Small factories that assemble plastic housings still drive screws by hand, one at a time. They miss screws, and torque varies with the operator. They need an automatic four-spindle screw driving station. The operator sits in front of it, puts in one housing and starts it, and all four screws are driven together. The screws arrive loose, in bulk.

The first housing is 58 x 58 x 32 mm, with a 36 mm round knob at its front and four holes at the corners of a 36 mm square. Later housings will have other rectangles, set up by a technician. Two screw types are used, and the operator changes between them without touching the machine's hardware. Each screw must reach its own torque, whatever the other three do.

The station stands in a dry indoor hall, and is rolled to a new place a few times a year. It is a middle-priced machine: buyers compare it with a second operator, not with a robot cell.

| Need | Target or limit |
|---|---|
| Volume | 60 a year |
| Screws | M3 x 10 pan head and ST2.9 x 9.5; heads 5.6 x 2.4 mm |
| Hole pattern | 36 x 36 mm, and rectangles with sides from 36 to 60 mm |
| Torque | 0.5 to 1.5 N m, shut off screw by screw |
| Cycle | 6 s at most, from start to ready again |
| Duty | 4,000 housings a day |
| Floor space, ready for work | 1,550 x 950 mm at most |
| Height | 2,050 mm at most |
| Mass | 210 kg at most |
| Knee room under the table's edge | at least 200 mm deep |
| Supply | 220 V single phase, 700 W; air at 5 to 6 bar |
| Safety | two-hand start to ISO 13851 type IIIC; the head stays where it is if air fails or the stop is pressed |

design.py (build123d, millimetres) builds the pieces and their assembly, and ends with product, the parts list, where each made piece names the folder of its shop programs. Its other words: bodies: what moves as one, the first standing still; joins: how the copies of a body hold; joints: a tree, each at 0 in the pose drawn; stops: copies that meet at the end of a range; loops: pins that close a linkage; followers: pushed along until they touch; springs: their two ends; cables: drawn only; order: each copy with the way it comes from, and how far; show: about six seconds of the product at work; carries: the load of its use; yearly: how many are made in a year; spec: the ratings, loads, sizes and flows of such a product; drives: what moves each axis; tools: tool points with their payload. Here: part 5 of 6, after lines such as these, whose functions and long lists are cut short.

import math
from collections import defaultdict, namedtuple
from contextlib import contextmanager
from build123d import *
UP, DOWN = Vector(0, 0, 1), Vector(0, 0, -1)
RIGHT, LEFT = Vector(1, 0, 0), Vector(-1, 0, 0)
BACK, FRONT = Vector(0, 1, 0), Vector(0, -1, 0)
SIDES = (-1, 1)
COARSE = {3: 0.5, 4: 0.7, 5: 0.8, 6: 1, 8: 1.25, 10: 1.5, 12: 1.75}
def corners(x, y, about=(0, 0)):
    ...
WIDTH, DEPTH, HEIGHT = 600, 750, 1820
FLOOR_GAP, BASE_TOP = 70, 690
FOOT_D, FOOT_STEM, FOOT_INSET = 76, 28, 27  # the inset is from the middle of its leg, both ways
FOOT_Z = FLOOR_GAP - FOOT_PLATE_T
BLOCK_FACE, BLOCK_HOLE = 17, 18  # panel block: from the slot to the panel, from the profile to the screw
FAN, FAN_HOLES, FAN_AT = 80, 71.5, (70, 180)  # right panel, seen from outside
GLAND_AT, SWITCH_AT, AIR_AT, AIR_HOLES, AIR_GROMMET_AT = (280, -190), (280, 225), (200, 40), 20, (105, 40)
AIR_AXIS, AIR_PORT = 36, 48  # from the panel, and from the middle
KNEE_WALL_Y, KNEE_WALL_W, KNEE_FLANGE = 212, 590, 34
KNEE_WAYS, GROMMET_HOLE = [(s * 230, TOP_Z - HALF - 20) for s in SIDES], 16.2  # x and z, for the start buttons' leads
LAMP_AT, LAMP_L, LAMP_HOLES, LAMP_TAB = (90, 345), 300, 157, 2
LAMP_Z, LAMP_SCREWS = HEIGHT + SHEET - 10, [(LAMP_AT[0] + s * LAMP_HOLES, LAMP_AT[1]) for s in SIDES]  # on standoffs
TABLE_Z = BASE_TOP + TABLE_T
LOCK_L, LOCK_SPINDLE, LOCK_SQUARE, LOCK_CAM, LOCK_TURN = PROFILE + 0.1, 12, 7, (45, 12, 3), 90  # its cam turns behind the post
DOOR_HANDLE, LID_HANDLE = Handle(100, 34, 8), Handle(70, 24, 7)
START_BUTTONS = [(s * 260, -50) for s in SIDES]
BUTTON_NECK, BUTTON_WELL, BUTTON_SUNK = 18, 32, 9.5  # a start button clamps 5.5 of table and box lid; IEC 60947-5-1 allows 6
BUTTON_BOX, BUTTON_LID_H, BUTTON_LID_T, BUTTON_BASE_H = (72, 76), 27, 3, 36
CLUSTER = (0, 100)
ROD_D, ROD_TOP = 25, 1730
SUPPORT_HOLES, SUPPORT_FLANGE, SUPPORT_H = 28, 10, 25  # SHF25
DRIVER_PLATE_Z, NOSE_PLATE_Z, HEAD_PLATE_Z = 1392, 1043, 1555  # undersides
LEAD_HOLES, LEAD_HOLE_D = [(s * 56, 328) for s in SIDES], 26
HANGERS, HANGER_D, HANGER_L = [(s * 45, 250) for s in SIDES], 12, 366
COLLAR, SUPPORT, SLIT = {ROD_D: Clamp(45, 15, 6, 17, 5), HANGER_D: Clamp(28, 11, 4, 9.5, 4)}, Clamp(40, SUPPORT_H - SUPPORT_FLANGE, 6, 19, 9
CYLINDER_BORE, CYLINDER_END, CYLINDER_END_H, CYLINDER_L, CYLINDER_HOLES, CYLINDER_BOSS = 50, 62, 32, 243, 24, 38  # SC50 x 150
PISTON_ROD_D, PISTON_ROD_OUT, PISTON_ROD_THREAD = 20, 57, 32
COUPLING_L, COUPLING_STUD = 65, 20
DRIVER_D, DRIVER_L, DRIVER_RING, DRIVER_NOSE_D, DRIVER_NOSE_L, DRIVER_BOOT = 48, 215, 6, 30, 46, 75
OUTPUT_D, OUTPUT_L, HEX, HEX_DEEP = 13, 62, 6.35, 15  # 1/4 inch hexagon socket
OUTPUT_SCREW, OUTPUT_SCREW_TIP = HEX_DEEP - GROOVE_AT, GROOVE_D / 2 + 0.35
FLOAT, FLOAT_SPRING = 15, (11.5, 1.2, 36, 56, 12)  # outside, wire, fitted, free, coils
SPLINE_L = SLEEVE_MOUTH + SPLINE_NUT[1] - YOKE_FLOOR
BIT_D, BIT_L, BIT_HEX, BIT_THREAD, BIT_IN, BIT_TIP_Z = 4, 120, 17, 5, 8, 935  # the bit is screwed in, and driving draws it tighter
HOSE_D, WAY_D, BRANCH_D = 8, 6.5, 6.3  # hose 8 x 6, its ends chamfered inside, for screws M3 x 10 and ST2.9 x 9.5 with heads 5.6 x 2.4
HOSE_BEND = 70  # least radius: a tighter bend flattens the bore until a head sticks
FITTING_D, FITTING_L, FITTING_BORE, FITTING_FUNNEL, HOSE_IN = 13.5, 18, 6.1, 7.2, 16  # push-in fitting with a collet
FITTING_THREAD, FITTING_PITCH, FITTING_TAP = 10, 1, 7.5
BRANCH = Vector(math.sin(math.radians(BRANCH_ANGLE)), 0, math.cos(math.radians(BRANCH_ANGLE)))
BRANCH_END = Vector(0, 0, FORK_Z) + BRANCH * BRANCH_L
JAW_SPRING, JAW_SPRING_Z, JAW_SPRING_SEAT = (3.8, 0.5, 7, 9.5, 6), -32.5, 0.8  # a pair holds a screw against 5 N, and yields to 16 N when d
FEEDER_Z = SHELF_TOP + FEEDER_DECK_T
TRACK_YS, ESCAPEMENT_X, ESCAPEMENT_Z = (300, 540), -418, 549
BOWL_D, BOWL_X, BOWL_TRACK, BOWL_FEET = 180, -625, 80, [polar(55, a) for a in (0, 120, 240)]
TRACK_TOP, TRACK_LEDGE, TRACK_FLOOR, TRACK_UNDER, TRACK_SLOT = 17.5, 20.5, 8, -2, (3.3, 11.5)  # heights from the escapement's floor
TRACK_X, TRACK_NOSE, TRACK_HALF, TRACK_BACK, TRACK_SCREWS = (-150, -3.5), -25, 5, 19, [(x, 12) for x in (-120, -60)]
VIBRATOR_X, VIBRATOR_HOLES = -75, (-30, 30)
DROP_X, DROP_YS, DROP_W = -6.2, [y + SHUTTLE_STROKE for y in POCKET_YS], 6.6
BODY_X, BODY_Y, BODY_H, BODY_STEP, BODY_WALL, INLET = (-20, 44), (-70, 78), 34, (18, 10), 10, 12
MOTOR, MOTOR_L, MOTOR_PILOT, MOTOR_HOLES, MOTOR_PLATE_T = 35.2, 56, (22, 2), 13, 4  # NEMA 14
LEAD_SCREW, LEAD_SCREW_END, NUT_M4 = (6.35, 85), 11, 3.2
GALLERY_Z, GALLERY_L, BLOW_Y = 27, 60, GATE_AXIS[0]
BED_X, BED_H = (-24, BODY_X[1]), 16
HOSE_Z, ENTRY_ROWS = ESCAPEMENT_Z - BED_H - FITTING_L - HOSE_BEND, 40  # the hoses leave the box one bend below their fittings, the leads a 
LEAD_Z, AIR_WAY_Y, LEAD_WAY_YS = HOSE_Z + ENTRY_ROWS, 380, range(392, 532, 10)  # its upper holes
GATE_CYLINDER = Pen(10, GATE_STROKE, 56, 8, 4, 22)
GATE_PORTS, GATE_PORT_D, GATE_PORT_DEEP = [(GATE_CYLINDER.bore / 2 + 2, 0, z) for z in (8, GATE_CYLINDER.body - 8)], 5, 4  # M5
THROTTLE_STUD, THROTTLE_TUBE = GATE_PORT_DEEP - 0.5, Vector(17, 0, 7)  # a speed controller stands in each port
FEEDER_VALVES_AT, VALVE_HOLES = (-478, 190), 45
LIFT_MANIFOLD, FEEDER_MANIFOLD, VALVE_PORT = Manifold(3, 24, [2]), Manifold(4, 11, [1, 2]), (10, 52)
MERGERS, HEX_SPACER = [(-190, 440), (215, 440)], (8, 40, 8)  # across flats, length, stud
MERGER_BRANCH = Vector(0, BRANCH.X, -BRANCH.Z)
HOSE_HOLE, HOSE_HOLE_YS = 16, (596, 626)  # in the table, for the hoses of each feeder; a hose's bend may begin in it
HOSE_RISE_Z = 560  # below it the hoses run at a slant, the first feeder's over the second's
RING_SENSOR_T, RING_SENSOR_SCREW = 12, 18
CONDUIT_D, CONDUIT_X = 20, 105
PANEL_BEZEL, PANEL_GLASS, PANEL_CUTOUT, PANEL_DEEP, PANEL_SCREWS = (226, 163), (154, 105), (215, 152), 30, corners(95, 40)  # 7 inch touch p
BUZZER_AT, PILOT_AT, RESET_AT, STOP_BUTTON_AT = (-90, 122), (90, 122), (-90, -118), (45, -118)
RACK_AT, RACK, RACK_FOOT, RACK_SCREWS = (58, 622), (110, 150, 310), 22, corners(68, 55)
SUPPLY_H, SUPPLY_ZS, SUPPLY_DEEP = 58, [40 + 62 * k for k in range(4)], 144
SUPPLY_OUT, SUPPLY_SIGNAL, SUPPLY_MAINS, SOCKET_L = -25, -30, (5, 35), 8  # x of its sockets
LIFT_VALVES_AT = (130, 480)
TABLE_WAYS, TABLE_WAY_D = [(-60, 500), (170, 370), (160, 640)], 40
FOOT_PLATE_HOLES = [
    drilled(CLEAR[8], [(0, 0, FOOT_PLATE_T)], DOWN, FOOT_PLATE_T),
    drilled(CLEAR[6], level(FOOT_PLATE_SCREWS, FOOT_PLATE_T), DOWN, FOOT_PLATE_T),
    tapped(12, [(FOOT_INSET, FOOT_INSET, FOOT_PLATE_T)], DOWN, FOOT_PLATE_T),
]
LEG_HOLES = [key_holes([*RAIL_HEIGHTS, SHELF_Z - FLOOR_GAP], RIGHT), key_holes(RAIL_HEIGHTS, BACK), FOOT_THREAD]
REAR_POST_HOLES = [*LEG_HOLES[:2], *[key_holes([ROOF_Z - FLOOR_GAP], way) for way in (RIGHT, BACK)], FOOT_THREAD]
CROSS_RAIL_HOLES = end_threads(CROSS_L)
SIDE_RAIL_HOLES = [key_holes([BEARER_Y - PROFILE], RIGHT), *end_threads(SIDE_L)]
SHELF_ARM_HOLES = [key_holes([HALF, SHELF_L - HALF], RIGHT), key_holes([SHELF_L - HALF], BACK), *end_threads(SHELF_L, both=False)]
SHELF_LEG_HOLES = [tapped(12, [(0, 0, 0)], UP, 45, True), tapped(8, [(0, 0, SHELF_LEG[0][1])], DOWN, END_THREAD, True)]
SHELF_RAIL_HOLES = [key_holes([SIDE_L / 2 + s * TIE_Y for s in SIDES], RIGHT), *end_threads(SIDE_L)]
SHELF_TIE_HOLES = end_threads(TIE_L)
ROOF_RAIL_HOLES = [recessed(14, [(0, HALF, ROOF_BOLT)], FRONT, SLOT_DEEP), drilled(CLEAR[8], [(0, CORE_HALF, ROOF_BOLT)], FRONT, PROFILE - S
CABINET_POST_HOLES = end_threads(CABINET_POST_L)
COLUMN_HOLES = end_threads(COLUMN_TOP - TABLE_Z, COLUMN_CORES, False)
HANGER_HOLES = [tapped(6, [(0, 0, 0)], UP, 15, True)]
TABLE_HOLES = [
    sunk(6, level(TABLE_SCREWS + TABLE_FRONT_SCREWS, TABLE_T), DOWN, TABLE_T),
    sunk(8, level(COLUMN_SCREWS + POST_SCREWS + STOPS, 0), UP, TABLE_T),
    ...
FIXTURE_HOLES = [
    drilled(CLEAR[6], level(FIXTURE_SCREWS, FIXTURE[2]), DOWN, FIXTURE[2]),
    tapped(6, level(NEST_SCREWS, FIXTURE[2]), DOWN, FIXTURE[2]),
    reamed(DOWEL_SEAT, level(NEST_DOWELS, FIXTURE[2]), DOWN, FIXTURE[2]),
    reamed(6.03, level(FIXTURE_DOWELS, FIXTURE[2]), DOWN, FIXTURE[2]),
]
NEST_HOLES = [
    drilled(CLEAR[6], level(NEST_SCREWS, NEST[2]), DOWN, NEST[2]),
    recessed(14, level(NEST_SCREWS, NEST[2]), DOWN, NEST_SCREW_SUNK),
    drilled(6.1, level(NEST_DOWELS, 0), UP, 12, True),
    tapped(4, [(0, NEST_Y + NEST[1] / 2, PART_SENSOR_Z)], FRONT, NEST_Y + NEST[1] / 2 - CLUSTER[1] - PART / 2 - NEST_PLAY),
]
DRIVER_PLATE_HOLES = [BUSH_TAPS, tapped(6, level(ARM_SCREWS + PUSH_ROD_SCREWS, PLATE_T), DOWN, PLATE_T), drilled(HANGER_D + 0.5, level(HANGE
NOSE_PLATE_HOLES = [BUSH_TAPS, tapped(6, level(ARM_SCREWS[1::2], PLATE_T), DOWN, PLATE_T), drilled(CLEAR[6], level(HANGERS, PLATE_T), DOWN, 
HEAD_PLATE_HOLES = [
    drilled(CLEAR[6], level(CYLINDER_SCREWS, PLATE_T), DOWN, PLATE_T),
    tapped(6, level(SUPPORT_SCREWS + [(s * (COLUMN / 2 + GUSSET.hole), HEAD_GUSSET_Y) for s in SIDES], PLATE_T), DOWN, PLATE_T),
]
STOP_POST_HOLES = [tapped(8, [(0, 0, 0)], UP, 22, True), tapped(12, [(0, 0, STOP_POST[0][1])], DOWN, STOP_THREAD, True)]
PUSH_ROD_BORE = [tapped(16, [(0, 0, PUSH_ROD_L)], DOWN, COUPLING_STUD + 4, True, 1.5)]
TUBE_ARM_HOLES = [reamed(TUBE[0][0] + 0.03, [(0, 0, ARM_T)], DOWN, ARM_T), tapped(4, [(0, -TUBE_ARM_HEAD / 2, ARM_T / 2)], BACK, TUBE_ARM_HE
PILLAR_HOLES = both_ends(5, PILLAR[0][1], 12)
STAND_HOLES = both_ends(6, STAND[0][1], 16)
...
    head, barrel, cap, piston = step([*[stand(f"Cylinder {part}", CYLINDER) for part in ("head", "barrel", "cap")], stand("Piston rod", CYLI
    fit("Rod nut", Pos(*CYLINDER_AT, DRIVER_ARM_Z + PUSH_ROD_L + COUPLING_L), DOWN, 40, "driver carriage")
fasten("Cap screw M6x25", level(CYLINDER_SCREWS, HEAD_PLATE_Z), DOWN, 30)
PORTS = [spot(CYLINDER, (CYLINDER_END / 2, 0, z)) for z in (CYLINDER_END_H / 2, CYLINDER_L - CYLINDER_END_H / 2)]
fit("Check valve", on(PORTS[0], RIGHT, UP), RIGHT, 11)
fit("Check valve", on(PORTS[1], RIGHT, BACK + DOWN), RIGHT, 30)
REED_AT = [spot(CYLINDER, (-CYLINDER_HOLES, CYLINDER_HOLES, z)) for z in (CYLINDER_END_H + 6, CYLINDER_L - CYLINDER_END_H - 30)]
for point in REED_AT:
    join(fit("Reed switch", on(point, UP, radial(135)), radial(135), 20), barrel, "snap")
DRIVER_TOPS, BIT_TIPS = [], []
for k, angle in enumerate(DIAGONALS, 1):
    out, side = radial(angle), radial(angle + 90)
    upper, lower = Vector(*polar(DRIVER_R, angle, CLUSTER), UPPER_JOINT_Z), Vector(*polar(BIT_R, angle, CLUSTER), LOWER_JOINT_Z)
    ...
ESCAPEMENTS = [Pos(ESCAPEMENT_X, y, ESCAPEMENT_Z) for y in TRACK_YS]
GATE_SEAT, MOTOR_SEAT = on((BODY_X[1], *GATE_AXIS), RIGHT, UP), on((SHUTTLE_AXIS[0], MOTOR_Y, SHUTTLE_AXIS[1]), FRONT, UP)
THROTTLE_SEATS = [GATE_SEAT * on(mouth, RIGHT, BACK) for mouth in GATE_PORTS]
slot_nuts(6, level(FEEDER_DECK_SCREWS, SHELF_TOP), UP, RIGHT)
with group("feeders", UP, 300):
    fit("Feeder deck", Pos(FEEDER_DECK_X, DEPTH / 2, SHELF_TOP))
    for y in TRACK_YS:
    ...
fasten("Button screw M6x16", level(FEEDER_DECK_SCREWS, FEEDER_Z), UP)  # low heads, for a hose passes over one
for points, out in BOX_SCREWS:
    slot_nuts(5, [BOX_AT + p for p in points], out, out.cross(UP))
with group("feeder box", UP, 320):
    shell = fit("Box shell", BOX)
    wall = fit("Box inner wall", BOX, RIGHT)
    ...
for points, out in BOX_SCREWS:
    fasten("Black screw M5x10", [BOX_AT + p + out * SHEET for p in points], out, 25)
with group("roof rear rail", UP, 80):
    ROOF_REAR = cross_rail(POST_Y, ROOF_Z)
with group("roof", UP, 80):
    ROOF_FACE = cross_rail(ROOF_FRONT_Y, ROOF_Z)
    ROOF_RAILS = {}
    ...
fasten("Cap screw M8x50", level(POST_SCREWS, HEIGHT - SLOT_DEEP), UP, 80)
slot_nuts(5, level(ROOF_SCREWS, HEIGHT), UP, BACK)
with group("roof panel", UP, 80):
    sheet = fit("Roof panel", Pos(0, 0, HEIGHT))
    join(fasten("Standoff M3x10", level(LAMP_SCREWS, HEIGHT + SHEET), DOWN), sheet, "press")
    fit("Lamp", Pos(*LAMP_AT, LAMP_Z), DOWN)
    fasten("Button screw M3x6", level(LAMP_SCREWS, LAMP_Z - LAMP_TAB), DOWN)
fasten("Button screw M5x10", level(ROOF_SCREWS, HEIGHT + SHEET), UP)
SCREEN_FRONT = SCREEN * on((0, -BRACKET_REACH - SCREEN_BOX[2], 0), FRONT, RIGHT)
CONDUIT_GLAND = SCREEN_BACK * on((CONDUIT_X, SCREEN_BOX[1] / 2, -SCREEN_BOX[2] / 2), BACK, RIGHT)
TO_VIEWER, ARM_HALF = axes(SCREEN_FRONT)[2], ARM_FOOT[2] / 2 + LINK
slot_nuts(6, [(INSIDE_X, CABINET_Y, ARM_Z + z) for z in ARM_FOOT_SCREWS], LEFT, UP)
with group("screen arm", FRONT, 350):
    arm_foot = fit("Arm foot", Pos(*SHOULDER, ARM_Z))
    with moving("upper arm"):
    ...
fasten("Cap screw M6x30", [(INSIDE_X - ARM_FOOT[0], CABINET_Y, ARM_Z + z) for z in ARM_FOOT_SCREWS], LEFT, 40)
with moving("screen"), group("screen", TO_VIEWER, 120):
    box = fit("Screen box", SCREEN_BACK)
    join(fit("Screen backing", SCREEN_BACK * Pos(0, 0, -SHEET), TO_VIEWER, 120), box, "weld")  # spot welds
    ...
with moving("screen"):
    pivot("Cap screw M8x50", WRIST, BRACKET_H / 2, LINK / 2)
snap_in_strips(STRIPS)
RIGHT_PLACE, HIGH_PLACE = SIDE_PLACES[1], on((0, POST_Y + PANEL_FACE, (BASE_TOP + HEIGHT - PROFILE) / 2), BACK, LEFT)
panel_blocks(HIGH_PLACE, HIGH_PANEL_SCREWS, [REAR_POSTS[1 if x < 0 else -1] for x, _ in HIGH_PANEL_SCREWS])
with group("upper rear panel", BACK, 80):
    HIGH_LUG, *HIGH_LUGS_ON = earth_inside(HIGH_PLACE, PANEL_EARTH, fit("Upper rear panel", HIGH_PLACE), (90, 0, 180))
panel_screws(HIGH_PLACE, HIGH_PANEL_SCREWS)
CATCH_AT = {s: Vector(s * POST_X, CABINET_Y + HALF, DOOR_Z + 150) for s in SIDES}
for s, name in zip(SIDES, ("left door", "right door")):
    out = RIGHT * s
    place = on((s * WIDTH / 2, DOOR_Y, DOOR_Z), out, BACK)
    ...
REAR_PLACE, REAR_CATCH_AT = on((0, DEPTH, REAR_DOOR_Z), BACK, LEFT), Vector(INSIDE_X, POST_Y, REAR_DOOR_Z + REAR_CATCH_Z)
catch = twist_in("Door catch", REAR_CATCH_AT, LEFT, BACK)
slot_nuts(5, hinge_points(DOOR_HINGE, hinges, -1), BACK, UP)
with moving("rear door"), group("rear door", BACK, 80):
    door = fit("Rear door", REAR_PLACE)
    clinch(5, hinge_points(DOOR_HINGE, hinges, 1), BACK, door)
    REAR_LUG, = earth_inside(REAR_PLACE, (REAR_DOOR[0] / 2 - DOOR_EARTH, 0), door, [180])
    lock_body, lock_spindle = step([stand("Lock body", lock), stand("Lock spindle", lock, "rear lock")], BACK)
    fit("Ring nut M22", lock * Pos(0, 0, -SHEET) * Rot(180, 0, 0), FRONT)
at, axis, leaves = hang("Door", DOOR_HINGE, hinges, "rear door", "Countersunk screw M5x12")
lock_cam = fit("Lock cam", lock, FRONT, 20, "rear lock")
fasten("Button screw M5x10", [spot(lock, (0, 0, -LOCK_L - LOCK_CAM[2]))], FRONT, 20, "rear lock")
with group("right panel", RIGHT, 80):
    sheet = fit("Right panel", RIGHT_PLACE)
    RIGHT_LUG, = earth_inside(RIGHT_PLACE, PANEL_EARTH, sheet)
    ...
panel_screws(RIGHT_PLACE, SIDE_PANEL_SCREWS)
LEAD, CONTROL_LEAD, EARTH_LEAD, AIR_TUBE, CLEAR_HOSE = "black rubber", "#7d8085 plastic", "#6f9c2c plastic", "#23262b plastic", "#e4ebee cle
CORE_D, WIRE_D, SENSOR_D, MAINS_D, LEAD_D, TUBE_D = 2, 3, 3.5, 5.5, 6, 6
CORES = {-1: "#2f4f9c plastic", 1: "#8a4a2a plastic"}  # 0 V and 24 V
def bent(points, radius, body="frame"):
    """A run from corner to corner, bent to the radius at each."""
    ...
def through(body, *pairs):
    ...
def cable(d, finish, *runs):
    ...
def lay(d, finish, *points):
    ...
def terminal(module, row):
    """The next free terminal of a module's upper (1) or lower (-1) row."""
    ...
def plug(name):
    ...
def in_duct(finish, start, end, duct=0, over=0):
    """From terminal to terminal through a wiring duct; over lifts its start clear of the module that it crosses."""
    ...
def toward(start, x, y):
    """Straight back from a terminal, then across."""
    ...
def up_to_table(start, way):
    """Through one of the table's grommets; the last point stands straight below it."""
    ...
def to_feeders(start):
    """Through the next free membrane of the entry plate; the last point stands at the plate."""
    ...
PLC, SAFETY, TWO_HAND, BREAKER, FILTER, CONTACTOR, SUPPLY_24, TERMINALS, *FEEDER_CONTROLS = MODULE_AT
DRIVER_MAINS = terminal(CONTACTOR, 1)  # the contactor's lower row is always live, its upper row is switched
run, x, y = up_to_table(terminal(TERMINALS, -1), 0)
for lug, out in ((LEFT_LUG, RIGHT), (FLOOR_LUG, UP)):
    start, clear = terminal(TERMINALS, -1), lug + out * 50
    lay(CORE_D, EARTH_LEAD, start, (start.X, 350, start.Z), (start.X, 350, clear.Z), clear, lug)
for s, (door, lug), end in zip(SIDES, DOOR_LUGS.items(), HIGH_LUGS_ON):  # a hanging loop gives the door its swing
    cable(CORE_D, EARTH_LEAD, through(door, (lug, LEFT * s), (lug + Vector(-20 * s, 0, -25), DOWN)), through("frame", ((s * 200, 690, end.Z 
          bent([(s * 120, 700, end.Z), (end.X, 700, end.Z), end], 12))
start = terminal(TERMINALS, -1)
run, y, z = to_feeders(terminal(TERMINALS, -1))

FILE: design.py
lay(CORE_D, EARTH_LEAD, DECK_LUG_ON, (DECK_LUG_ON.X, DECK_LUG_ON.Y, BOX_LUG.Z), (DECK_LUG_ON.X, BOX_LUG.Y, BOX_LUG.Z), BOX_LUG)
in_duct(CONTROL_LEAD, terminal(SUPPLY_24, 1), terminal(TERMINALS, 1))
for module in (PLC, SAFETY, TWO_HAND):
    in_duct(CONTROL_LEAD, terminal(TERMINALS, 1), terminal(module, -1))
in_duct(CONTROL_LEAD, terminal(PLC, -1), terminal(TWO_HAND, -1))  # the output for the lift's valve, to a safety contact
in_duct(CONTROL_LEAD, terminal(TWO_HAND, -1), plug("24 V"))  # the drivers start only while both buttons are held
in_duct(CONTROL_LEAD, terminal(SAFETY, -1), terminal(CONTACTOR, 1))
for module in (TWO_HAND, SAFETY):
    in_duct(CONTROL_LEAD, terminal(module, -1), terminal(PLC, -1))
in_duct(CONTROL_LEAD, terminal(PLC, -1), plug("PLC"))
for module in FEEDER_CONTROLS:
    in_duct(CONTROL_LEAD, terminal(PLC, -1), terminal(module, 1))
for s, colour in CORES.items():
    fan, start = spot(RIGHT_PLACE, (FAN_AT[0] - FAN / 2, FAN_AT[1] - 20 + s * CORE_D, -20)), terminal(TERMINALS, 1)
    lay(CORE_D, colour, *toward(start, fan.X, fan.Y - 30), fan + FRONT * 30, fan)
AIR_GROMMET, start = spot(RIGHT_PLACE, AIR_GROMMET_AT), terminal(PLC, -1)
beside, switch = AIR_GROMMET + UP * 4.5, spot(RIGHT_PLACE, (AIR_AT[0] - 28, AIR_AT[1] + 12, 18))
lay(WIRE_D, CONTROL_LEAD, start, (start.X, beside.Y, start.Z), beside + LEFT * 80, beside + RIGHT * 18, switch + FRONT * 20, switch)
start, end = terminal(PLC, 1), REAR_CATCH_AT + Vector(-12, -12, 0)
lay(WIRE_D, LEAD, start, (start.X, 670, start.Z), (end.X, 670, end.Z), end)

# ---------------------------------------------------------------- drivers
RACK_SIDE = RACK_AT[0] - RACK[0] / 2 - 40


def socket(x, k, side):
    return spot(RACK_PLACE, (x, side * (SUPPLY_DEEP / 2 + SOCKET_L), SUPPLY_ZS[k]))


def behind_rack(d, finish, start, end):
    run, x, y = up_to_table(start, 0)
    lay(d, finish, *run, (x, y, end.Z), (RACK_SIDE, end.Y + 30, end.Z), end + BACK * 30, end)


behind_rack(MAINS_D, LEAD, DRIVER_MAINS, socket(SUPPLY_MAINS[0], 0, 1))
for k in range(3):
    a, b = (socket(SUPPLY_MAINS[1 - k % 2], n, 1) for n in (k, k + 1))
    lay(MAINS_D, LEAD, a, a + BACK * 28, b + BACK * 28, b)
for k, top in enumerate(DRIVER_TOPS):
    behind_rack(4, CONTROL_LEAD, plug(f"driver {k + 1}"), socket(SUPPLY_SIGNAL, k, 1))
    s, front = math.copysign(1, top.X), top.Y < CLUSTER[1]
    x, y, end = s * (LEAD_HOLES[1][0] + (6 if front else -1)), LEAD_HOLES[1][1] + (2 if front else -2), socket(SUPPLY_OUT, k, -1)
    crest = top + Vector(s * 3, 27, 27)
    cable(LEAD_D, LEAD, through("driver carriage", (top, UP), (crest, (s * 0.15, 1, 0))),
          through("frame", ((x, 262 + 14 * front, 1715 + 22 * front), (0, 0.6, -0.8))),
          bent([(x, y, HEAD_TOP + 25), (x, y, HEAD_PLATE_Z - 45), (x, 455 + 8 * k, HEAD_PLATE_Z - 130), (x, 455 + 8 * k, end.Z + 130), (end.X, 500, end.Z + 60), (end.X, 500, end.Z), end], 26))

# ---------------------------------------------------------------- sensors, buttons and lamp
for at, (x, y), way in zip(SIDES, START_BUTTONS, KNEE_WAYS):
    start, hole = terminal(TWO_HAND, 1), Vector(way[0], KNEE_WALL_Y, way[1])
    way_in = Vector(x, y, BASE_TOP - BUTTON_LID_H - BUTTON_BASE_H + 10)
    lay(SENSOR_D, LEAD, start, start + BACK * 24, start + Vector(0, 24, 40), (hole.X, start.Y + 24, start.Z + 40), hole + BACK * 25, hole + FRONT * 120, way_in + LEFT * (at * 65), way_in, (x, y, TABLE_Z - BUTTON_SUNK - 36))
for place in MERGER_PLACES:
    for point in MERGER_OUTLETS:
        run, x, y = up_to_table(terminal(PLC, 1), 0)
        end = spot(place, point + Vector(0, 26, HEX_SPACER[1] + RING_SENSOR_T / 2))
        lay(WIRE_D, LEAD, *run, (x, y, end.Z + 35), (math.copysign(90, end.X), 440, end.Z + 35), end + UP * 35, end)
run, x, y = up_to_table(terminal(PLC, 1), 0)
end = PART_SENSOR_AT + BACK * 10
lay(WIRE_D, LEAD, *run, (x, y, TABLE_Z + 24), (-55, 430, TABLE_Z + 24), (-52, 330, TABLE_Z + 4), (0, 250, TABLE_Z + 4), end + BACK * 30, end)
for k, point in enumerate(REED_AT):
    run, x, y = up_to_table(terminal(PLC, 1), 0)
    end = point + radial(135) * 17 + UP * 12
    beside = end + radial(135) * 16
    lay(WIRE_D, LEAD, *run, (x, y, 1700), (-60, 400, max(end.Z, 1680)), (beside.X - 8, beside.Y + 8, max(end.Z, 1680)), beside + radial(135) * 12 * (1 - k), end)
for s, point in CATCH_AT.items():
    run, x, y = up_to_table(terminal(SAFETY, 1), 2 * (s > 0))
    end = point + Vector(-12 * s, 12, 0)
    lay(WIRE_D, LEAD, *run, (x, y, TABLE_Z + 140), (s * 250, 520, TABLE_Z + 140), (s * 250, end.Y, TABLE_Z + 220), (s * 250, end.Y, end.Z), end)
for s, colour in CORES.items():
    run, x, y = up_to_table(terminal(TERMINALS, 1), 2)
    end = Vector(LAMP_AT[0] + 100 + s * CORE_D, LAMP_AT[1] + 12, LAMP_Z - 5)
    lay(CORE_D, colour, *run, (x, y, end.Z), end + BACK * 40, end)

# ---------------------------------------------------------------- screen: its leads run in the conduit
CONDUIT_MOUTH = spot(CONDUIT_GLAND, (0, 0, 12))
CONDUIT = bent([CONDUIT_MOUTH, CONDUIT_MOUTH + UP * 112, (212, 275, 1690), (*TABLE_WAYS[1], 1450), (*TABLE_WAYS[1], BASE_TOP - 10)], 66)
CONDUIT[:4] = [("screen", point, way) for _, point, way in CONDUIT[:4]]  # its first bend swings with the screen
cable(CONDUIT_D, "black plastic", CONDUIT)
PAIRS = [((60, 30), PANEL_DEEP, PLC), ((30, 30), PANEL_DEEP, TERMINALS), *[((STOP_BUTTON_AT[0], STOP_BUTTON_AT[1] + 3 * s), 36, SAFETY) for s in SIDES],
         (RESET_AT, 36, SAFETY), (BUZZER_AT, 36, PLC), (PILOT_AT, 36, PLC)]
for at, depth, module in PAIRS:
    for s, colour in CORES.items():
        end, gland, start = spot(SCREEN_FRONT, (at[0] + 5 * s, at[1], -depth)), CONDUIT_GLAND.position, terminal(module, -1)
        behind = end - TO_VIEWER * (72 - depth)
        under = [behind, gland + DOWN * 22] if at == BUZZER_AT else [behind, spot(SCREEN_FRONT, (-CONDUIT_X + 30, 85 if at[1] < 100 else 140, -72)), gland + DOWN * 24]
        cable(CORE_D, colour, bent([end, *under, gland], 9, "screen"), CONDUIT, bent([CONDUIT[-1][1], (*TABLE_WAYS[1], start.Z), (start.X, TABLE_WAYS[1][1], start.Z), start], 14))

# ---------------------------------------------------------------- air
LIFT_VALVES, FEEDER_VALVES = Vector(*LIFT_VALVES_AT, TABLE_Z), Vector(*FEEDER_VALVES_AT, FEEDER_Z)


def valve_port(base, manifold, k, side):
    return base + Vector(valve_xs(manifold)[k], side * VALVE_PORT[0], VALVE_PORT[1])


air_in, air_out = (spot(RIGHT_PLACE, (AIR_AT[0] + AIR_PORT * s, AIR_AT[1], AIR_AXIS)) for s in (1, -1))
lay(8, "#2f6fc3 plastic", (air_in.X, DEPTH + 300, 4), (air_in.X, air_in.Y + 80, 4), air_in + BACK * 80, air_in)
under, end, (x, y) = AIR_GROMMET + DOWN * 2, LIFT_VALVES + VALVE_INLET, TABLE_WAYS[2]
lay(8, AIR_TUBE, air_out, under + RIGHT * AIR_AXIS, (x, under.Y, under.Z), (x, y, under.Z), (x, y, TABLE_Z + 70), (265, y, TABLE_Z + 70), (265, end.Y, end.Z), end)
DUMP, ENABLE, LIFT = ([valve_port(LIFT_VALVES, LIFT_MANIFOLD, k, side) for side in SIDES] for k in range(LIFT_MANIFOLD.count))
start, end, (x, y) = DUMP[1], FEEDER_VALVES + VALVE_INLET, TABLE_WAYS[0]
lay(TUBE_D, AIR_TUBE, start, start + UP * 30, (x, y, start.Z + 30), (x, y, 600), (-200, AIR_WAY_Y, LEAD_Z), (-345, AIR_WAY_Y, LEAD_Z), (-345, 300, LEAD_Z), (-345, end.Y, end.Z), end)
start, end = LIFT[0], PORTS[0] + Vector(14, 0, 22)
lay(8, AIR_TUBE, start, (start.X, start.Y, end.Z + 60), (end.X, start.Y, end.Z + 60), end + UP * 60, end)
start, end = LIFT[1], PORTS[1] + RIGHT * 14 + (BACK + DOWN).normalized() * 22
lay(8, AIR_TUBE, start, (start.X, start.Y, end.Z - 45), (end.X, start.Y, end.Z - 45), end + (BACK + DOWN) * 45, end)
start, end = ENABLE[0], PORTS[0] + Vector(14, 18, 0)  # the air under the piston gets out only while both buttons are held
lay(4, AIR_TUBE, start, (start.X, start.Y, end.Z + 24), (start.X, 335, end.Z + 24), (70, 335, end.Z + 24), end + BACK * 18, end)
start, end = DUMP[0], PORTS[1] + RIGHT * 14 + (FRONT + DOWN).normalized() * 18  # and the air over it only while the stop circuit is whole
bow = end + (FRONT + DOWN) * 14
lay(4, AIR_TUBE, start, (start.X, start.Y, bow.Z), (start.X, bow.Y, bow.Z), bow, end)
for x_of_coil, module, row in zip(valve_xs(LIFT_MANIFOLD), (SAFETY, TWO_HAND, TWO_HAND), (-1, 1, 1)):  # dump valve, enable valve, and the lift's valve
    run, x, y = up_to_table(terminal(module, row), 2)
    end = LIFT_VALVES + VALVE_PLUG + RIGHT * (0.8 * x_of_coil)
    lay(4, CONTROL_LEAD, *run, (x, y, end.Z + 30), (x, end.Y + 20, end.Z + 30), end + UP * 30, end)

# ---------------------------------------------------------------- feeders
run, y, z = to_feeders(terminal(PLC, -1))
end = FEEDER_VALVES + VALVE_PLUG
lay(4, CONTROL_LEAD, *run, (-335, y, z), (-335, end.Y, end.Z + 28), end + UP * 28, end)
for k, (place, control_module, track_y) in enumerate(zip(ESCAPEMENTS, FEEDER_CONTROLS, TRACK_YS)):
    ceiling = ESCAPEMENT_Z + 85
    seat, pen = place * GATE_SEAT, GATE_CYLINDER
    for side, throttle in zip(SIDES, THROTTLE_SEATS):
        start, end = valve_port(FEEDER_VALVES, FEEDER_MANIFOLD, 3 * k, side), spot(place * throttle, THROTTLE_TUBE)
        bow = end + FRONT * 20
        lay(4, AIR_TUBE, start, (start.X, start.Y, ceiling), (bow.X, bow.Y, ceiling), bow, end)
    end = spot(seat, (-pen.bore / 2 - 1, 0, pen.body / 2))
    run, y, z = to_feeders(terminal(PLC, 1))
    lay(WIRE_D, LEAD, *run, (end.X, y, z), (end.X, end.Y, z), end)
    for side, module in zip(SIDES, (SAFETY, PLC)):  # the shuttle motor's 24 V, and its serial line
        end = spot(place * MOTOR_SEAT, (MOTOR / 2, 7 * side, MOTOR_L - 10))
        run, y, z = to_feeders(terminal(module, 1))
        lay(WIRE_D, CONTROL_LEAD, *run, (-335, y, z), (-335, y, end.Z + 30), (-335, end.Y, end.Z + 30), end + UP * 30, end)
    start, end = valve_port(FEEDER_VALVES, FEEDER_MANIFOLD, 1 + k, 1), spot(place, (DROP_X, BLOW_Y, BODY_H + 16))
    lay(TUBE_D, AIR_TUBE, start, (start.X, start.Y, ceiling + 8), (end.X, end.Y, ceiling + 8), end)
    run, y, z = to_feeders(terminal(PLC, 1))
    end = spot(place, (0, 0, BODY_H + 10))
    lay(2.2, LEAD, *run, (-335, y, z), (-335, y, ceiling), (end.X, end.Y, ceiling), end)
    for end, aside in ((Vector(ESCAPEMENT_X + VIBRATOR_X + 45, track_y + TRACK_SCREWS[0][1], FEEDER_Z + 12), -420), (Vector(BOWL_X + 75, track_y - BOWL_TRACK, FEEDER_Z + 28), -512)):
        run, y, z = to_feeders(terminal(control_module, 1))
        lay(4, LEAD, *run, (-330, y, z), *[(-330, track_y, z)] * (y > track_y), (-372, track_y - 30, end.Z), (aside + 12, track_y - 30, end.Z), (end.X + 14, end.Y, end.Z), end)

# ---------------------------------------------------------------- feed hoses: escapements to mergers, mergers to noses
# Each hose runs unbroken through the mains compartment; every joint and fork lies in the feeder box or on the table.
HOSE_SEAT = FITTING_L - HOSE_IN
OUTLETS, *INLETS = ([spot(place, p + way * HOSE_SEAT) for place in MERGER_PLACES for p in points] for points, way in ((MERGER_OUTLETS, UP), (MERGER_INLETS, DOWN), (MERGER_BRANCHES, MERGER_BRANCH)))

for k, (place, ends, y, way) in enumerate(zip(ESCAPEMENTS, INLETS, HOSE_HOLE_YS, (BACK, Vector(0, BRANCH.Z, BRANCH.X)))):
    for drop, end in zip(DROPS[::1 - 2 * k], ends):
        start = spot(place, (*drop, -BED_H - HOSE_SEAT))
        cable(HOSE_D, CLEAR_HOSE, bent([start, (start.X, start.Y, HOSE_Z), (end.X, start.Y, HOSE_Z), (end.X, y, HOSE_RISE_Z), end + way * ((y - end.Y) / way.Y), end], HOSE_BEND))
HOSE_LOOPS = [  # outlet, crest and its direction, the corners of the run down to the table, and how far the last lies in front of the outlet
    (0, (-83, 100, 997), (-0.55, 0.5, 0.5), [(-177, 235, 905), (-195, 260, 800)], 150),
    (3, (150, 81, 1033), (1, 0, 0.05), [(265, 111, 929), (275, 122, 905)], 235),
    (2, (173, 115, 1031), (1, -0.1, 0), [(257, 157, 867), (229, 195, 779)], 157),
    (1, (-91, 154, 1009), (-0.6, 0.85, 0.4), [(-165, 268, 885), (-171, 270, 828)], 155),
]
for place, (n, crest, heading, fall, ahead) in zip(NOSE_PLACES, HOSE_LOOPS):
    way, end = spot(place, BRANCH) - place.position, OUTLETS[n]
    cable(HOSE_D, CLEAR_HOSE, through("nose carriage", *[(spot(place, BRANCH_END + BRANCH * out), way) for out in (HOSE_SEAT, FITTING_L + 4)], (crest, heading)),
          bent([*fall, end + FRONT * ahead, end], HOSE_BEND))

# ================================================================ the pieces
ALUMINIUM, EXTRUDED, STEEL_SHEET, FREE_CUTTING = "aluminium 6061-T6", "aluminium 6063-T6", "steel DC01", "free-cutting steel 11SMnPb30"
SHAFT_STEEL, TOUGH_STEEL = "hardened shaft steel", "alloy steel 42CrMo4"
WHITE, GREY, BLACK, DARK = "#e9e7e0 paint", "#bdbbb4 paint", "black plastic", "#2b2d30 paint"


def thread(d, start, along, length, male=False, pitch=None):
    return {"male": male, "d": d, "pitch": pitch or COARSE[d], "from": Vector(start), "to": Vector(start) + along * length}


def made(material, finish, holes=(), **more):
    threads = [thread(row.d, p, row.along, row.depth, pitch=row.pitch) for row in holes if row.kind == "tap" for p in row.points]
    return {"material": material, "finish": finish, **({"threads": threads} if threads else {}), **more}


def bought(name, finish, material, grams, *threads, **more):
    return {"bought": name, "finish": finish, "material": material, "grams": grams, **({"threads": list(threads)} if threads else {}), **more}


def standard(name, finish=None):
    return {"bought": name, **({"finish": finish} if finish else {})}


def handle_threads(size):
    return [thread(4, (0, s * size.span / 2, 0), UP, 10) for s in SIDES]


def clamp_thread(clamp, high=None):
    return thread(clamp.screw, clamp_seat(clamp, high or clamp.wide) + BACK * (clamp.seat + SLIT / 2), BACK, 1.4 * clamp.screw)


def control_thread(behind=BUTTON_NECK):
    return thread(22, (0, 0, 0), DOWN, behind, True, 1)


def pen_threads(pen):
    return thread(pen.nose, (0, 0, 0), DOWN, 8, True, 1), thread(pen.rod, (0, 0, 12 - pen.out), DOWN, 12, True)


LIFT_CYLINDER = "air cylinder SC50x150-S, double acting, cushioned"
DRIVER = "electric screwdriver: brushless motor 32 V 90 W and planetary gear, shut off by its controller, 0.3 to 2 N m, 1000 rpm"
JOINT = "universal joint 8 x 16 x 50"
SPLINE = "ball spline 8, nut 15 x 25 with keyway, 5.5 N m; shaft 75 long, one end tapped M4, the other drilled across"
LOCK = "quarter-turn cabinet lock 22 for a square key, 40 grip, with friction ring"
BOWL = "vibratory bowl feeder 180, clockwise, 220 V 60 W"
GATE_PEN = "air cylinder CDJ2B10-10 with reed switches"
STEPPER = "linear stepper motor NEMA 14, through lead screw, with encoder and driver, 24 V 0.6 A"
TOUCH_PANEL = "7 inch touch panel 24 V 5 W"
STOP_BUTTON = "emergency stop button 22 mm, two NC contacts"
FITTING_SCREW = thread(FITTING_THREAD, (0, 0, 0), DOWN, FITTING_TAP - 0.5, True, FITTING_PITCH)
PORT_THREAD = thread(13.16, (0, 0, 0), DOWN, 9, True, 1.337)


def port(z):
    return thread(13.16, (CYLINDER_END / 2, 0, z), LEFT, 12, pitch=1.337)


SCREW_NORMS = {"Cap screw": "ISO4762", "Button screw": "ISO7380", "Countersunk screw": "ISO10642", "Set screw": "ISO4026"}
PIECES = {
    "Leg": made(EXTRUDED, "aluminium", LEG_HOLES),
    "Rear post": made(EXTRUDED, "aluminium", REAR_POST_HOLES),
    "Cross rail": made(EXTRUDED, "aluminium", CROSS_RAIL_HOLES),
    "Side rail": made(EXTRUDED, "aluminium", SIDE_RAIL_HOLES),
    "Shelf arm": made(EXTRUDED, "aluminium", SHELF_ARM_HOLES),
    "Shelf rail": made(EXTRUDED, "aluminium", SHELF_RAIL_HOLES),
    "Shelf tie": made(EXTRUDED, "aluminium", SHELF_TIE_HOLES),
    "Shelf leg": made(ALUMINIUM, "aluminium", SHELF_LEG_HOLES),
    "Brace": made(EXTRUDED, "aluminium"),
    "Roof rail": made(EXTRUDED, "aluminium", ROOF_RAIL_HOLES),
    "Roof corner": made(EXTRUDED, "aluminium"),
    "Cabinet post": made(EXTRUDED, "aluminium", CABINET_POST_HOLES),
    "Column": made(EXTRUDED, "aluminium", COLUMN_HOLES),
    "Foot plate": made("mild steel S235", "zinc steel", FOOT_PLATE_HOLES),
    "Brace bracket": made(STEEL_SHEET, "zinc steel"),
    "Left panel": made(STEEL_SHEET, WHITE),
    "Right panel": made(STEEL_SHEET, WHITE),
    "Rear door": made(STEEL_SHEET, WHITE),
    "Upper rear panel": made(STEEL_SHEET, WHITE),
    "Floor": made(STEEL_SHEET, WHITE),
    "Knee wall": made(STEEL_SHEET, WHITE),
    "Roof panel": made(STEEL_SHEET, WHITE),
    "Door": made(STEEL_SHEET, WHITE),
    "Window": made("acrylic", "#1f5f95 clear plastic"),
    "Table": made(ALUMINIUM, "nickel", TABLE_HOLES),
    "Button shield": made(STEEL_SHEET, WHITE),
    "Hand guard": made(STEEL_SHEET, WHITE),
    "Fixture plate": made(ALUMINIUM, "aluminium", FIXTURE_HOLES),
    "Nest": made("phenolic laminate", "#d4561e plastic", NEST_HOLES),
    "Guide rod": made(SHAFT_STEEL, "chrome"),
    "Hanger": made(SHAFT_STEEL, "chrome", HANGER_HOLES),
    "Stop post": made(FREE_CUTTING, "nickel", STOP_POST_HOLES),
    "Head plate": made(ALUMINIUM, "aluminium", HEAD_PLATE_HOLES),
    "Driver plate": made(ALUMINIUM, "aluminium", DRIVER_PLATE_HOLES),
    "Nose plate": made(ALUMINIUM, "aluminium", NOSE_PLATE_HOLES),
    "Push rod": made(FREE_CUTTING, "blackened steel", PUSH_ROD_BORE),
    "Driver arm": made(ALUMINIUM, "aluminium"),
    "Tube arm": made(ALUMINIUM, "aluminium", TUBE_ARM_HOLES),
    "Driver flange": made(ALUMINIUM, "aluminium"),
    "Pillar": made(FREE_CUTTING, "nickel", PILLAR_HOLES),
    "Drive stub": made(TOUGH_STEEL, "blackened steel"),
    "Sleeve": made(TOUGH_STEEL, "steel", SLEEVE_HOLES),
    "Spring seat": made(FREE_CUTTING, "blackened steel"),
    "Float spring": made("spring steel", "steel"),
    "Spindle": made(TOUGH_STEEL, "steel", SPINDLE_BORES),
    "Guide tube": made(FREE_CUTTING, "nickel", TUBE_HOLES),
    "Nose": made(TOUGH_STEEL, "blackened steel", NOSE_HOLES),
    "Jaw": made("tool steel O1", "blackened steel"),
    "Jaw spring": made("spring steel", "steel"),
    "Box shell": made(STEEL_SHEET, WHITE),
    "Box inner wall": made(STEEL_SHEET, WHITE),
    "Lid": made(STEEL_SHEET, WHITE),
    "Flap": made(STEEL_SHEET, WHITE),
    "Feeder deck": made(ALUMINIUM, "aluminium", FEEDER_DECK_HOLES),
    "Track": made(TOUGH_STEEL, "blackened steel"),
    "Track cover": made("stainless steel 304", "stainless steel"),
    "Shuttle": made(TOUGH_STEEL, "steel", SHUTTLE_HOLES),
    "Gate": made(TOUGH_STEEL, "steel", GATE_HOLES),
    "Escapement body": made(ALUMINIUM, "aluminium", BODY_HOLES),
    "Escapement bed": made(ALUMINIUM, "aluminium", BED_HOLES),
    "Motor plate": made("mild steel S235", "zinc steel"),
    "Stand": made(ALUMINIUM, "aluminium", STAND_HOLES),
    "Merger": made(TOUGH_STEEL, "blackened steel", MERGER_HOLES),
    "Arm foot": made(ALUMINIUM, DARK),
    "Upper link": made(ALUMINIUM, DARK),
    "Fore link": made(ALUMINIUM, DARK),
    "Elbow spacer": made(ALUMINIUM, DARK),
    "Screen bracket": made(ALUMINIUM, DARK, BRACKET_HOLES),
    "Screen box": made(STEEL_SHEET, GREY),
    "Screen backing": made(STEEL_SHEET, GREY),
    "Screen frame": made(STEEL_SHEET, GREY),
    "Screen door": made(STEEL_SHEET, GREY),
    "Panel clamp": made(STEEL_SHEET, "zinc steel"),
    "Backplate": made("galvanised steel DX51D", "zinc steel"),
    "Rack side": made(STEEL_SHEET, "yellow zinc steel"),
    "Interface board": made("FR4", "green plastic"),
    "Cylinder head": bought(LIFT_CYLINDER, "#45484c paint", "aluminium", 260, port(CYLINDER_END_H / 2), *[thread(6, (*p, 0), UP, 14) for p in corners(CYLINDER_HOLES, CYLINDER_HOLES)]),
    "Cylinder barrel": bought(LIFT_CYLINDER, "aluminium", "aluminium", 480),
    "Cylinder cap": bought(LIFT_CYLINDER, "#45484c paint", "aluminium", 240, port(CYLINDER_L - CYLINDER_END_H / 2)),
    "Piston rod": bought(LIFT_CYLINDER, "chrome", "steel", 680, thread(16, (0, 0, -PISTON_ROD_OUT), UP, PISTON_ROD_THREAD, True, 1.5)),
    "Check valve": bought("speed control with pilot check valve and hand bleed, G1/4, tube 8", "nickel", "brass", 60, PORT_THREAD),
    "Reed switch": bought("cylinder reed switch 24 V with clip", BLACK, "PA6", 12),
    "Floating joint": bought("floating joint M16x1.5", "blackened steel", "steel", 330, thread(16, (0, 0, 0), DOWN, COUPLING_STUD, True, 1.5), thread(16, (0, 0, COUPLING_L), DOWN, 24, pitch=1.5)),
    "Ball bushing": bought("flanged linear ball bearing LMKP25LUU with seals", "steel", "bearing steel 100Cr6", 540),
    "Rod support": bought("clamping shaft support SHF25", "aluminium", "aluminium", 70, clamp_thread(SUPPORT, SUPPORT_H)),
    "Rod collar": bought("clamping shaft collar 25", "zinc steel", "steel", 115, clamp_thread(COLLAR[ROD_D])),
    "Hanger collar": bought("clamping shaft collar 12", "steel", "steel", 38, clamp_thread(COLLAR[HANGER_D])),
    "Hanger buffer": bought("rubber damper ring 12 x 28 x 5, 60 Shore A", "black rubber", "rubber", 3),
    "Stop bolt": bought("urethane-tipped stop bolt M12x150, 8.8", "zinc steel", "steel", 135, thread(12, (0, 0, -7), DOWN, STOP_BOLT_L - 7, True)),
    "Stop buffer": bought("urethane-tipped stop bolt M12x150, 8.8", "#b9b27a plastic", "TPU", 3),
    "Driver housing": bought(DRIVER, "#6f9fb8 plastic", "ABS", 480),
    "Driver gearcase": bought(DRIVER, "blackened steel", "steel", 220, thread(DRIVER_NOSE_D, (0, 0, 0), DOWN, DRIVER_NOSE_L, True, 1)),
    "Driver boot": bought(DRIVER, "black rubber", "rubber", 10),
    "Driver output": bought(DRIVER, "steel", "steel", 70, thread(3, (0, -OUTPUT_D / 2, OUTPUT_SCREW - OUTPUT_L), BACK, 3.3)),
    "Driver nut": bought("mounting nut M30x1", "blackened steel", "steel", 100, thread(DRIVER_NOSE_D, (0, 0, 0), DOWN, 36, pitch=1)),
    "Joint yoke": bought(JOINT, "blackened steel", "steel", 23),
    "Joint cross": bought(JOINT, "blackened steel", "steel", 5),
    "Rotary bushing": bought("oil-filled sintered bush ISO 2795 10 x 16 x 20", "bronze", "sintered bronze", 16),
    "Spline nut": bought(SPLINE, "steel", "bearing steel 100Cr6", 20),
    "Spline shaft": bought(SPLINE, "steel", "bearing steel 100Cr6", 26, thread(4, (0, 0, SPLINE_L), DOWN, 12)),
    "Bit": bought("PH1 machine bit 120 long, thread M5, neck 4", "steel", "hardened tool steel", 14, thread(BIT_THREAD, (0, 0, BIT_L), DOWN, BIT_IN, True)),
    "Hose fitting": bought("full-bore push-in fitting M10x1 for feed hose 8 x 6", "nickel", "brass", 12, FITTING_SCREW),
    "Funnel fitting": bought("full-bore push-in fitting M10x1 for feed hose 8 x 6, with lead-in cone", "nickel", "brass", 12, FITTING_SCREW),
    "Hex spacer": bought("hexagon spacer M5 x 40, male and female", "zinc steel", "steel", 16, thread(5, (0, 0, 0), DOWN, HEX_SPACER[2], True), thread(5, (0, 0, HEX_SPACER[1]), DOWN, 12)),
    "Bowl drive": bought(BOWL, "#d9a800 paint", "cast iron", 5500, *[thread(6, (*p, 0), UP, 12) for p in BOWL_FEET]),
    "Bowl": bought(BOWL, "stainless steel", "stainless steel 304", 1100),
    "Vibrator": bought("linear vibratory feeder 220 V 20 W", "#d9a800 paint", "cast iron", 1900, *[thread(6, (x, 0, 0), UP, 12) for x in VIBRATOR_HOLES], *[thread(4, (x - VIBRATOR_X, 0, ESCAPEMENT_Z + TRACK_UNDER - FEEDER_Z), DOWN, 10) for x, _ in TRACK_SCREWS]),
    "Shuttle motor": bought(STEPPER, DARK, "steel", 230, *[thread(3, (*p, 0), UP, 5) for p in corners(MOTOR_HOLES, MOTOR_HOLES)]),
    "Lead screw": bought(STEPPER, "stainless steel", "stainless steel 304", 22, thread(4, (0, 0, -MOTOR_PILOT[1]), DOWN, LEAD_SCREW_END, True)),
    "Gate cylinder": bought(GATE_PEN, "stainless steel", "stainless steel 304", 24, pen_threads(GATE_CYLINDER)[0], *[thread(GATE_PORT_D, mouth, LEFT, GATE_PORT_DEEP) for mouth in GATE_PORTS]),
    "Gate rod": bought(GATE_PEN, "chrome", "stainless steel 304", 7, pen_threads(GATE_CYLINDER)[1]),
    "Gate throttle": bought("meter-out speed controller M5, swivel elbow for tube 4", "nickel", "brass", 7, thread(GATE_PORT_D, (0, 0, 0), DOWN, THROTTLE_STUD, True)),
    "Pocket sensor": bought("miniature photoelectric sensor M4, 24 V", "nickel", "brass", 4, thread(4, (0, 0, 0), DOWN, 12, True)),
    "Blow fitting": bought("needle throttle with push-in fitting M5, tube 6", "nickel", "brass", 9, thread(5, (0, 0, 0), DOWN, 5, True)),
    "Part sensor": bought("miniature photoelectric sensor M4, 24 V, 3 mm range", "nickel", "brass", 4, thread(4, (0, 0, 0), DOWN, 12, True)),
    "Ring sensor": bought("inductive ring sensor 24 V for hose 8", BLACK, "PBT-GF30", 20),
    "Lift valves": bought("manifold with 3/2 dump valve, 3/2 enable valve and 5/2 solenoid valve, 24 V 3 W, with a regulator plate on the down port", "aluminium", "aluminium", 900),
    "Feeder valves": bought("manifold with two 5/2 valves, and two 2/2 solenoid valves on regulator plates, 24 V 1 W", "aluminium", "aluminium", 500),
    "Air unit": bought("filter-regulator G1/4 with gauge and pressure switch", "#c9ccd0 paint", "aluminium", 450, *[thread(5, (s * AIR_HOLES, 0, 0), UP, 12) for s in SIDES]),
    "PLC": bought("PLC 24 V, 24 inputs, 16 sinking (NPN) transistor outputs 0.5 A", "#3b3e42 plastic", "PC-ABS V0", 550),
    "Safety relay": bought("safety relay 24 V, two channels, 6 A", "#e5c100 plastic", "PC-ABS V0", 180),
    "Two-hand relay": bought("two-hand control relay 24 V, ISO 13851 type IIIC, three safety contacts 6 A and a signal contact", "#e5c100 plastic", "PC-ABS V0", 300),
    "Breaker": bought("earth leakage circuit breaker 230 V C6 30 mA", "white plastic", "PC-ABS V0", 200),
    "Mains filter": bought("mains filter 250 V 6 A", "zinc steel", "steel", 300),
    "Contactor": bought("contactor 230 V 9 A, coil 24 V", "#3b3e42 plastic", "PC-ABS V0", 350),
    "Power supply": bought("power supply 220 V to 24 V 5 A", "aluminium", "aluminium", 600),
    "Terminal row": bought("row of terminal blocks 2.5 mm2 with earth terminals", "#8f9296 plastic", "PA6 V0", 160),
    "Feeder controller": bought("vibratory feeder controller 220 V 1.5 A, two outputs", "#3b3e42 plastic", "PC-ABS V0", 430),
    "Driver supply": bought("screwdriver controller 220 V to 32 V 3 A, with shut-off by motor current and a torque program for each screw type", "#3d4043 paint", "steel", 750, *[thread(4, (s * RACK[0] / 2, 0, 0), LEFT * s, 10) for s in SIDES]),
    "Short DIN rail": bought("DIN rail 35 x 7.5 x 300", "zinc steel", "steel", 110),
    "Long DIN rail": bought("DIN rail 35 x 7.5 x 440", "zinc steel", "steel", 160),
    "Wiring duct": bought("slotted wiring duct 30 x 40", "#8f9296 plastic", "PVC", 70),
    "Fan": bought("fan 80 x 25, 24 V 2 W", BLACK, "PBT-GF30", 80, *[thread(4, (*p, 0), UP, 25) for p in corners(FAN_HOLES / 2, FAN_HOLES / 2)]),
    "Lamp": bought("LED bar lamp 24 V 6 W", "white plastic", "PC", 150),
    "Touch panel": bought(TOUCH_PANEL, "#404544 plastic", "PC-ABS V0", 700, *[thread(4, (*p, -PANEL_DEEP), UP, 10) for p in PANEL_SCREWS]),
    "Touch glass": bought(TOUCH_PANEL, "#a9a7b2 plastic", "glass", 40),
    "Start button": bought("mushroom push button 22 mm, NO and NC", "#1f9468 plastic", "PC", 50, control_thread()),
    "Reset button": bought("push button 22 mm, NO", "#3f9470 plastic", "PC", 35, control_thread()),
    "Pilot lamp": bought("LED pilot lamp 22 mm, 24 V", "#35d6a0 plastic", "PC", 20, control_thread()),
    "Buzzer": bought("buzzer 22 mm, 24 V", "#4a2323 plastic", "PC", 20, control_thread()),
    "Stop button": bought(STOP_BUTTON, "#d8c71e plastic", "PC", 50, control_thread()),
    "Stop knob": bought(STOP_BUTTON, "#a3221c plastic", "PC", 12),
    "Main switch": bought("two-pole main switch 250 V 10 A", "#a3221c plastic", "PC V0", 70, control_thread()),
    "Button box lid": bought("button box, one hole 22", BLACK, "ABS", 36),
    "Button box base": bought("button box, one hole 22", "#f08a1c plastic", "ABS", 40),
    "Conduit gland": bought("conduit gland M25x1.5", BLACK, "PA6", 10, thread(CONDUIT_D + 5, (0, 0, 0), DOWN, 9, True, 1.5)),
    "Cable gland": standard("GLAND M16"),
    "Ring nut M16": bought("ring nut M16x1.5", BLACK, "PA6", 1, thread(16, (0, 0, 0), UP, 5, pitch=1.5)),
    "Ring nut M22": bought("ring nut M22x1", BLACK, "PA6", 2, thread(22, (0, 0, 0), UP, 5, pitch=1)),
    "Ring nut M25": bought("ring nut M25x1.5", BLACK, "PA6", 2, thread(CONDUIT_D + 5, (0, 0, 0), UP, 5, pitch=1.5)),
    "Table grommet": bought("rubber grommet 40", "black rubber", "rubber", 6),
    "Panel grommet": bought("rubber grommet 16", "black rubber", "rubber", 1),
    "Head grommet": bought("rubber grommet 26", "black rubber", "rubber", 4),
    "Cord grip": bought("snap-in strain relief bush 6, for cord 3.5", BLACK, "PA6", 0.3),
    "Entry plate": bought("snap-in membrane cable entry plate 320 x 70, IP54", "black rubber", "rubber", 95),
    "Workpiece": bought("the customer's plastic part", "#d5d6cc plastic", "ABS", 90, prop=True),
    "Door hinge leaf": bought("hinge 50 x 58", "zinc steel", "zinc", 52),
    "Door hinge wing": bought("hinge 50 x 58", "zinc steel", "zinc", 46),
    "Lid hinge leaf": bought("hinge 30 x 26", "steel", "stainless steel 304", 8),
    "Lid hinge wing": bought("hinge 30 x 26", "steel", "stainless steel 304", 7),
    "Door handle": bought("bow handle 100", "stainless steel", "stainless steel 304", 58, *handle_threads(DOOR_HANDLE)),
    "Lid handle": bought("bow handle 70", "stainless steel", "stainless steel 304", 30, *handle_threads(LID_HANDLE)),
    "Door catch": bought("magnetic catch with door switch, quarter-turn clip for slot 8", BLACK, "PA6", 45),
    "Lock body": bought(LOCK, "chrome", "zinc", 70, control_thread(LOCK_L)),
    "Lock spindle": bought(LOCK, "chrome", "zinc", 32, thread(5, (0, 0, 0.5 - LOCK_L - LOCK_CAM[2]), UP, 11.5)),
    "Lock cam": bought("cam 45 for a quarter-turn lock", "zinc steel", "steel", 13),
    "Flap catch": bought("magnetic catch", "white plastic", "PA6", 15),
    "Panel block": bought("panel mounting block M5, quarter-turn clip for slot 8", "#8f9296 plastic", "PA6-GF30", 16, thread(5, (BLOCK_FACE, 0, BLOCK_HOLE), LEFT, 14)),
    "Gusset": bought("die-cast corner bracket 60 x 60", "aluminium", "aluminium A380", 72),
    "Black gusset": bought("die-cast corner bracket 60 x 60, black", DARK, "aluminium A380", 72),
    "Shelf gusset": bought("die-cast corner bracket 40 x 40, black", DARK, "aluminium A380", 40),
    "End cap": bought("end cap 40 x 40", BLACK, "PA6", 7),
    "Corner cap": bought("end cap 40 x 40 R", "#c9cbcd plastic", "PA6", 3),
    "Foot": bought("rigid levelling foot 76, stem M12 8.8 with lock nut", BLACK, "PA6-GF30", 170, thread(12, (0, 0, FOOT_Z), UP, FOOT_STEM, True)),
    "Caster fork": bought("swivel caster 50, 70 kg", "zinc steel", "steel", 130),
    "Caster wheel": bought("swivel caster 50, 70 kg", BLACK, "PA6", 45),
    "Hammer nut M5": bought("hammer nut M5 for slot 8", "zinc steel", "steel", 4, thread(5, (0, 0, -2.3), DOWN, 6.5)),
    "Hammer nut M6": bought("hammer nut M6 for slot 8", "zinc steel", "steel", 4, thread(6, (0, 0, -2.3), DOWN, 6.5)),
    "Black screw M5x10": standard("ISO4762 M5x10", "blackened steel"),
    "Rod nut": standard("ISO4035 M16x1.5"),
    "Nut M12": standard("ISO4032 M12"),
    "Lock nut M8": standard("ISO7040 M8"),
    "Washer M6": standard("ISO7089 M6"),
    "Washer M8": standard("ISO7089 M8"),
    "Spring washer M6": bought("spring lock washer DIN 127 M6", "zinc steel", "spring steel", 0.8),
    "Shim": bought("shim ring DIN 988 6 x 12 x 1", "steel", "steel", 0.7),
    "Nut M6": standard("ISO4032 M6"),
    "Nut M4": standard("ISO4032 M4"),
    "Earth stud": standard("STUD M4x10"),
    "Earth screw": standard("ISO7380 M4x8"),
    "Serrated washer": bought("serrated lock washer DIN 6798 A M4", "zinc steel", "spring steel", 0.2),
    "Earth lug": bought("crimp ring lug M4, 1.5 mm2", "tin", "copper", 1),
    "Clinch nut M3": standard("CLINCH M3"),
    "Clinch nut M4": standard("CLINCH M4"),
    "Clinch nut M5": standard("CLINCH M5"),
    "Standoff M3x10": standard("STANDOFF M3x10"),
    "Standoff M5x15": standard("STANDOFF M5x15"),
    "Dowel 6x20": standard("ISO2338 6x20"),
    "Jaw pin": standard("ISO2338 3x16"),
    "Spring pin 3x16": bought("spring pin ISO 8752 3 x 16", "blackened steel", "spring steel", 0.7),
    "Shoulder pin": bought("hardened dowel pin ISO 8734 5 x 20", "steel", "hardened tool steel", 3),
    "Elbow pin": bought("hardened dowel pin ISO 8734 5 x 40", "steel", "hardened tool steel", 6),

    **{name: made("PVC", "#2f80c3 plastic", flexible=True) for name in PLACES if name.startswith("Slot strip")},
    **{name: standard(f"{norm} {name.split()[-1]}") for kind, norm in SCREW_NORMS.items() for name in PLACES if name.startswith(kind)},
}
for piece, entry in PIECES.items():
    if "bought" not in entry:
        entry["folder"] = piece.lower().replace(" ", "_")


def copies(piece, shape):
    return [place * shape for place in PLACES[piece]]


if __name__ == "__main__":
    assembly = Compound(children=[
        *copies("Leg", make_leg()),  # Leg
        *copies("Rear post", make_rear_post()),  # Rear post
        *copies("Cross rail", make_cross_rail()),  # Cross rail
        *copies("Side rail", make_side_rail()),  # Side rail
        *copies("Shelf arm", make_shelf_arm()),  # Shelf arm
        *copies("Shelf rail", make_shelf_rail()),  # Shelf rail
        *copies("Shelf tie", make_shelf_tie()),  # Shelf tie
        *copies("Shelf leg", make_shelf_leg()),  # Shelf leg
        *copies("Brace", make_brace()),  # Brace
        *copies("Roof rail", make_roof_rail()),  # Roof rail
        *copies("Roof corner", make_roof_corner()),  # Roof corner
        *copies("Cabinet post", make_cabinet_post()),  # Cabinet post
        *copies("Column", make_column()),  # Column
        *copies("Foot plate", make_foot_plate()),  # Foot plate
        *copies("Brace bracket", make_brace_bracket()),  # Brace bracket
        *copies("Slot strip 44", make_slot_strip(44)),  # Slot strip 44
        *copies("Slot strip 84", make_slot_strip(84)),  # Slot strip 84
        *copies("Slot strip 130", make_slot_strip(130)),  # Slot strip 130
        *copies("Slot strip 190", make_slot_strip(190)),  # Slot strip 190
        *copies("Slot strip 260", make_slot_strip(260)),  # Slot strip 260
        *copies("Slot strip 420", make_slot_strip(420)),  # Slot strip 420
        *copies("Slot strip 430", make_slot_strip(430)),  # Slot strip 430
        *copies("Slot strip 460", make_slot_strip(460)),  # Slot strip 460
        *copies("Slot strip 520", make_slot_strip(520)),  # Slot strip 520
        *copies("Slot strip 540", make_slot_strip(540)),  # Slot strip 540
        *copies("Slot strip 620", make_slot_strip(620)),  # Slot strip 620
        *copies("Slot strip 670", make_slot_strip(670)),  # Slot strip 670
        *copies("Slot strip 680", make_slot_strip(680)),  # Slot strip 680
        *copies("Slot strip 780", make_slot_strip(780)),  # Slot strip 780
        *copies("Slot strip 1170", make_slot_strip(1170)),  # Slot strip 1170
        *copies("Slot strip 1750", make_slot_strip(1750)),  # Slot strip 1750
        *copies("Left panel", make_left_panel()),  # Left panel
        *copies("Right panel", make_right_panel()),  # Right panel
        *copies("Rear door", make_rear_door()),  # Rear door
        *copies("Upper rear panel", make_upper_rear_panel()),  # Upper rear panel
        *copies("Floor", make_floor()),  # Floor
        *copies("Knee wall", make_knee_wall()),  # Knee wall
        *copies("Roof panel", make_roof_panel()),  # Roof panel
        *copies("Door", make_door()),  # Door
        *copies("Window", make_window()),  # Window
        *copies("Table", make_table()),  # Table
        *copies("Button shield", make_button_shield()),  # Button shield
        *copies("Hand guard", make_hand_guard()),  # Hand guard
        *copies("Fixture plate", make_fixture_plate()),  # Fixture plate
        *copies("Nest", make_nest()),  # Nest
        *copies("Guide rod", make_guide_rod()),  # Guide rod
        *copies("Hanger", make_hanger()),  # Hanger
        *copies("Stop post", make_stop_post()),  # Stop post
        *copies("Head plate", make_head_plate()),  # Head plate
        *copies("Driver plate", make_driver_plate()),  # Driver plate
        *copies("Nose plate", make_nose_plate()),  # Nose plate
        *copies("Push rod", make_push_rod()),  # Push rod
        *copies("Driver arm", make_driver_arm()),  # Driver arm
        *copies("Tube arm", make_tube_arm()),  # Tube arm
        *copies("Driver flange", make_driver_flange()),  # Driver flange
        *copies("Pillar", make_pillar()),  # Pillar
        *copies("Drive stub", make_drive_stub()),  # Drive stub
        *copies("Sleeve", make_sleeve()),  # Sleeve
        *copies("Spring seat", make_spring_seat()),  # Spring seat
        *copies("Float spring", make_spring(FLOAT_SPRING)),  # Float spring
        *copies("Spindle", make_spindle()),  # Spindle
        *copies("Guide tube", make_guide_tube()),  # Guide tube
        *copies("Nose", make_nose()),  # Nose
        *copies("Jaw", make_jaw()),  # Jaw
        *copies("Jaw spring", make_spring(JAW_SPRING)),  # Jaw spring
        *copies("Box shell", make_box_shell()),  # Box shell
        *copies("Box inner wall", make_box_inner_wall()),  # Box inner wall
        *copies("Lid", make_lid()),  # Lid
        *copies("Flap", make_flap()),  # Flap
        *copies("Feeder deck", make_feeder_deck()),  # Feeder deck
        *copies("Track", make_track()),  # Track
        *copies("Track cover", make_track_cover()),  # Track cover
        *copies("Shuttle", make_shuttle()),  # Shuttle
        *copies("Gate", make_gate()),  # Gate
        *copies("Escapement body", make_escapement_body()),  # Escapement body
        *copies("Escapement bed", make_escapement_bed()),  # Escapement bed
        *copies("Motor plate", make_motor_plate()),  # Motor plate
        *copies("Stand", make_stand()),  # Stand
        *copies("Merger", make_merger()),  # Merger
        *copies("Arm foot", make_arm_foot()),  # Arm foot
        *copies("Upper link", make_upper_link()),  # Upper link
        *copies("Fore link", make_fore_link()),  # Fore link
        *copies("Elbow spacer", make_elbow_spacer()),  # Elbow spacer
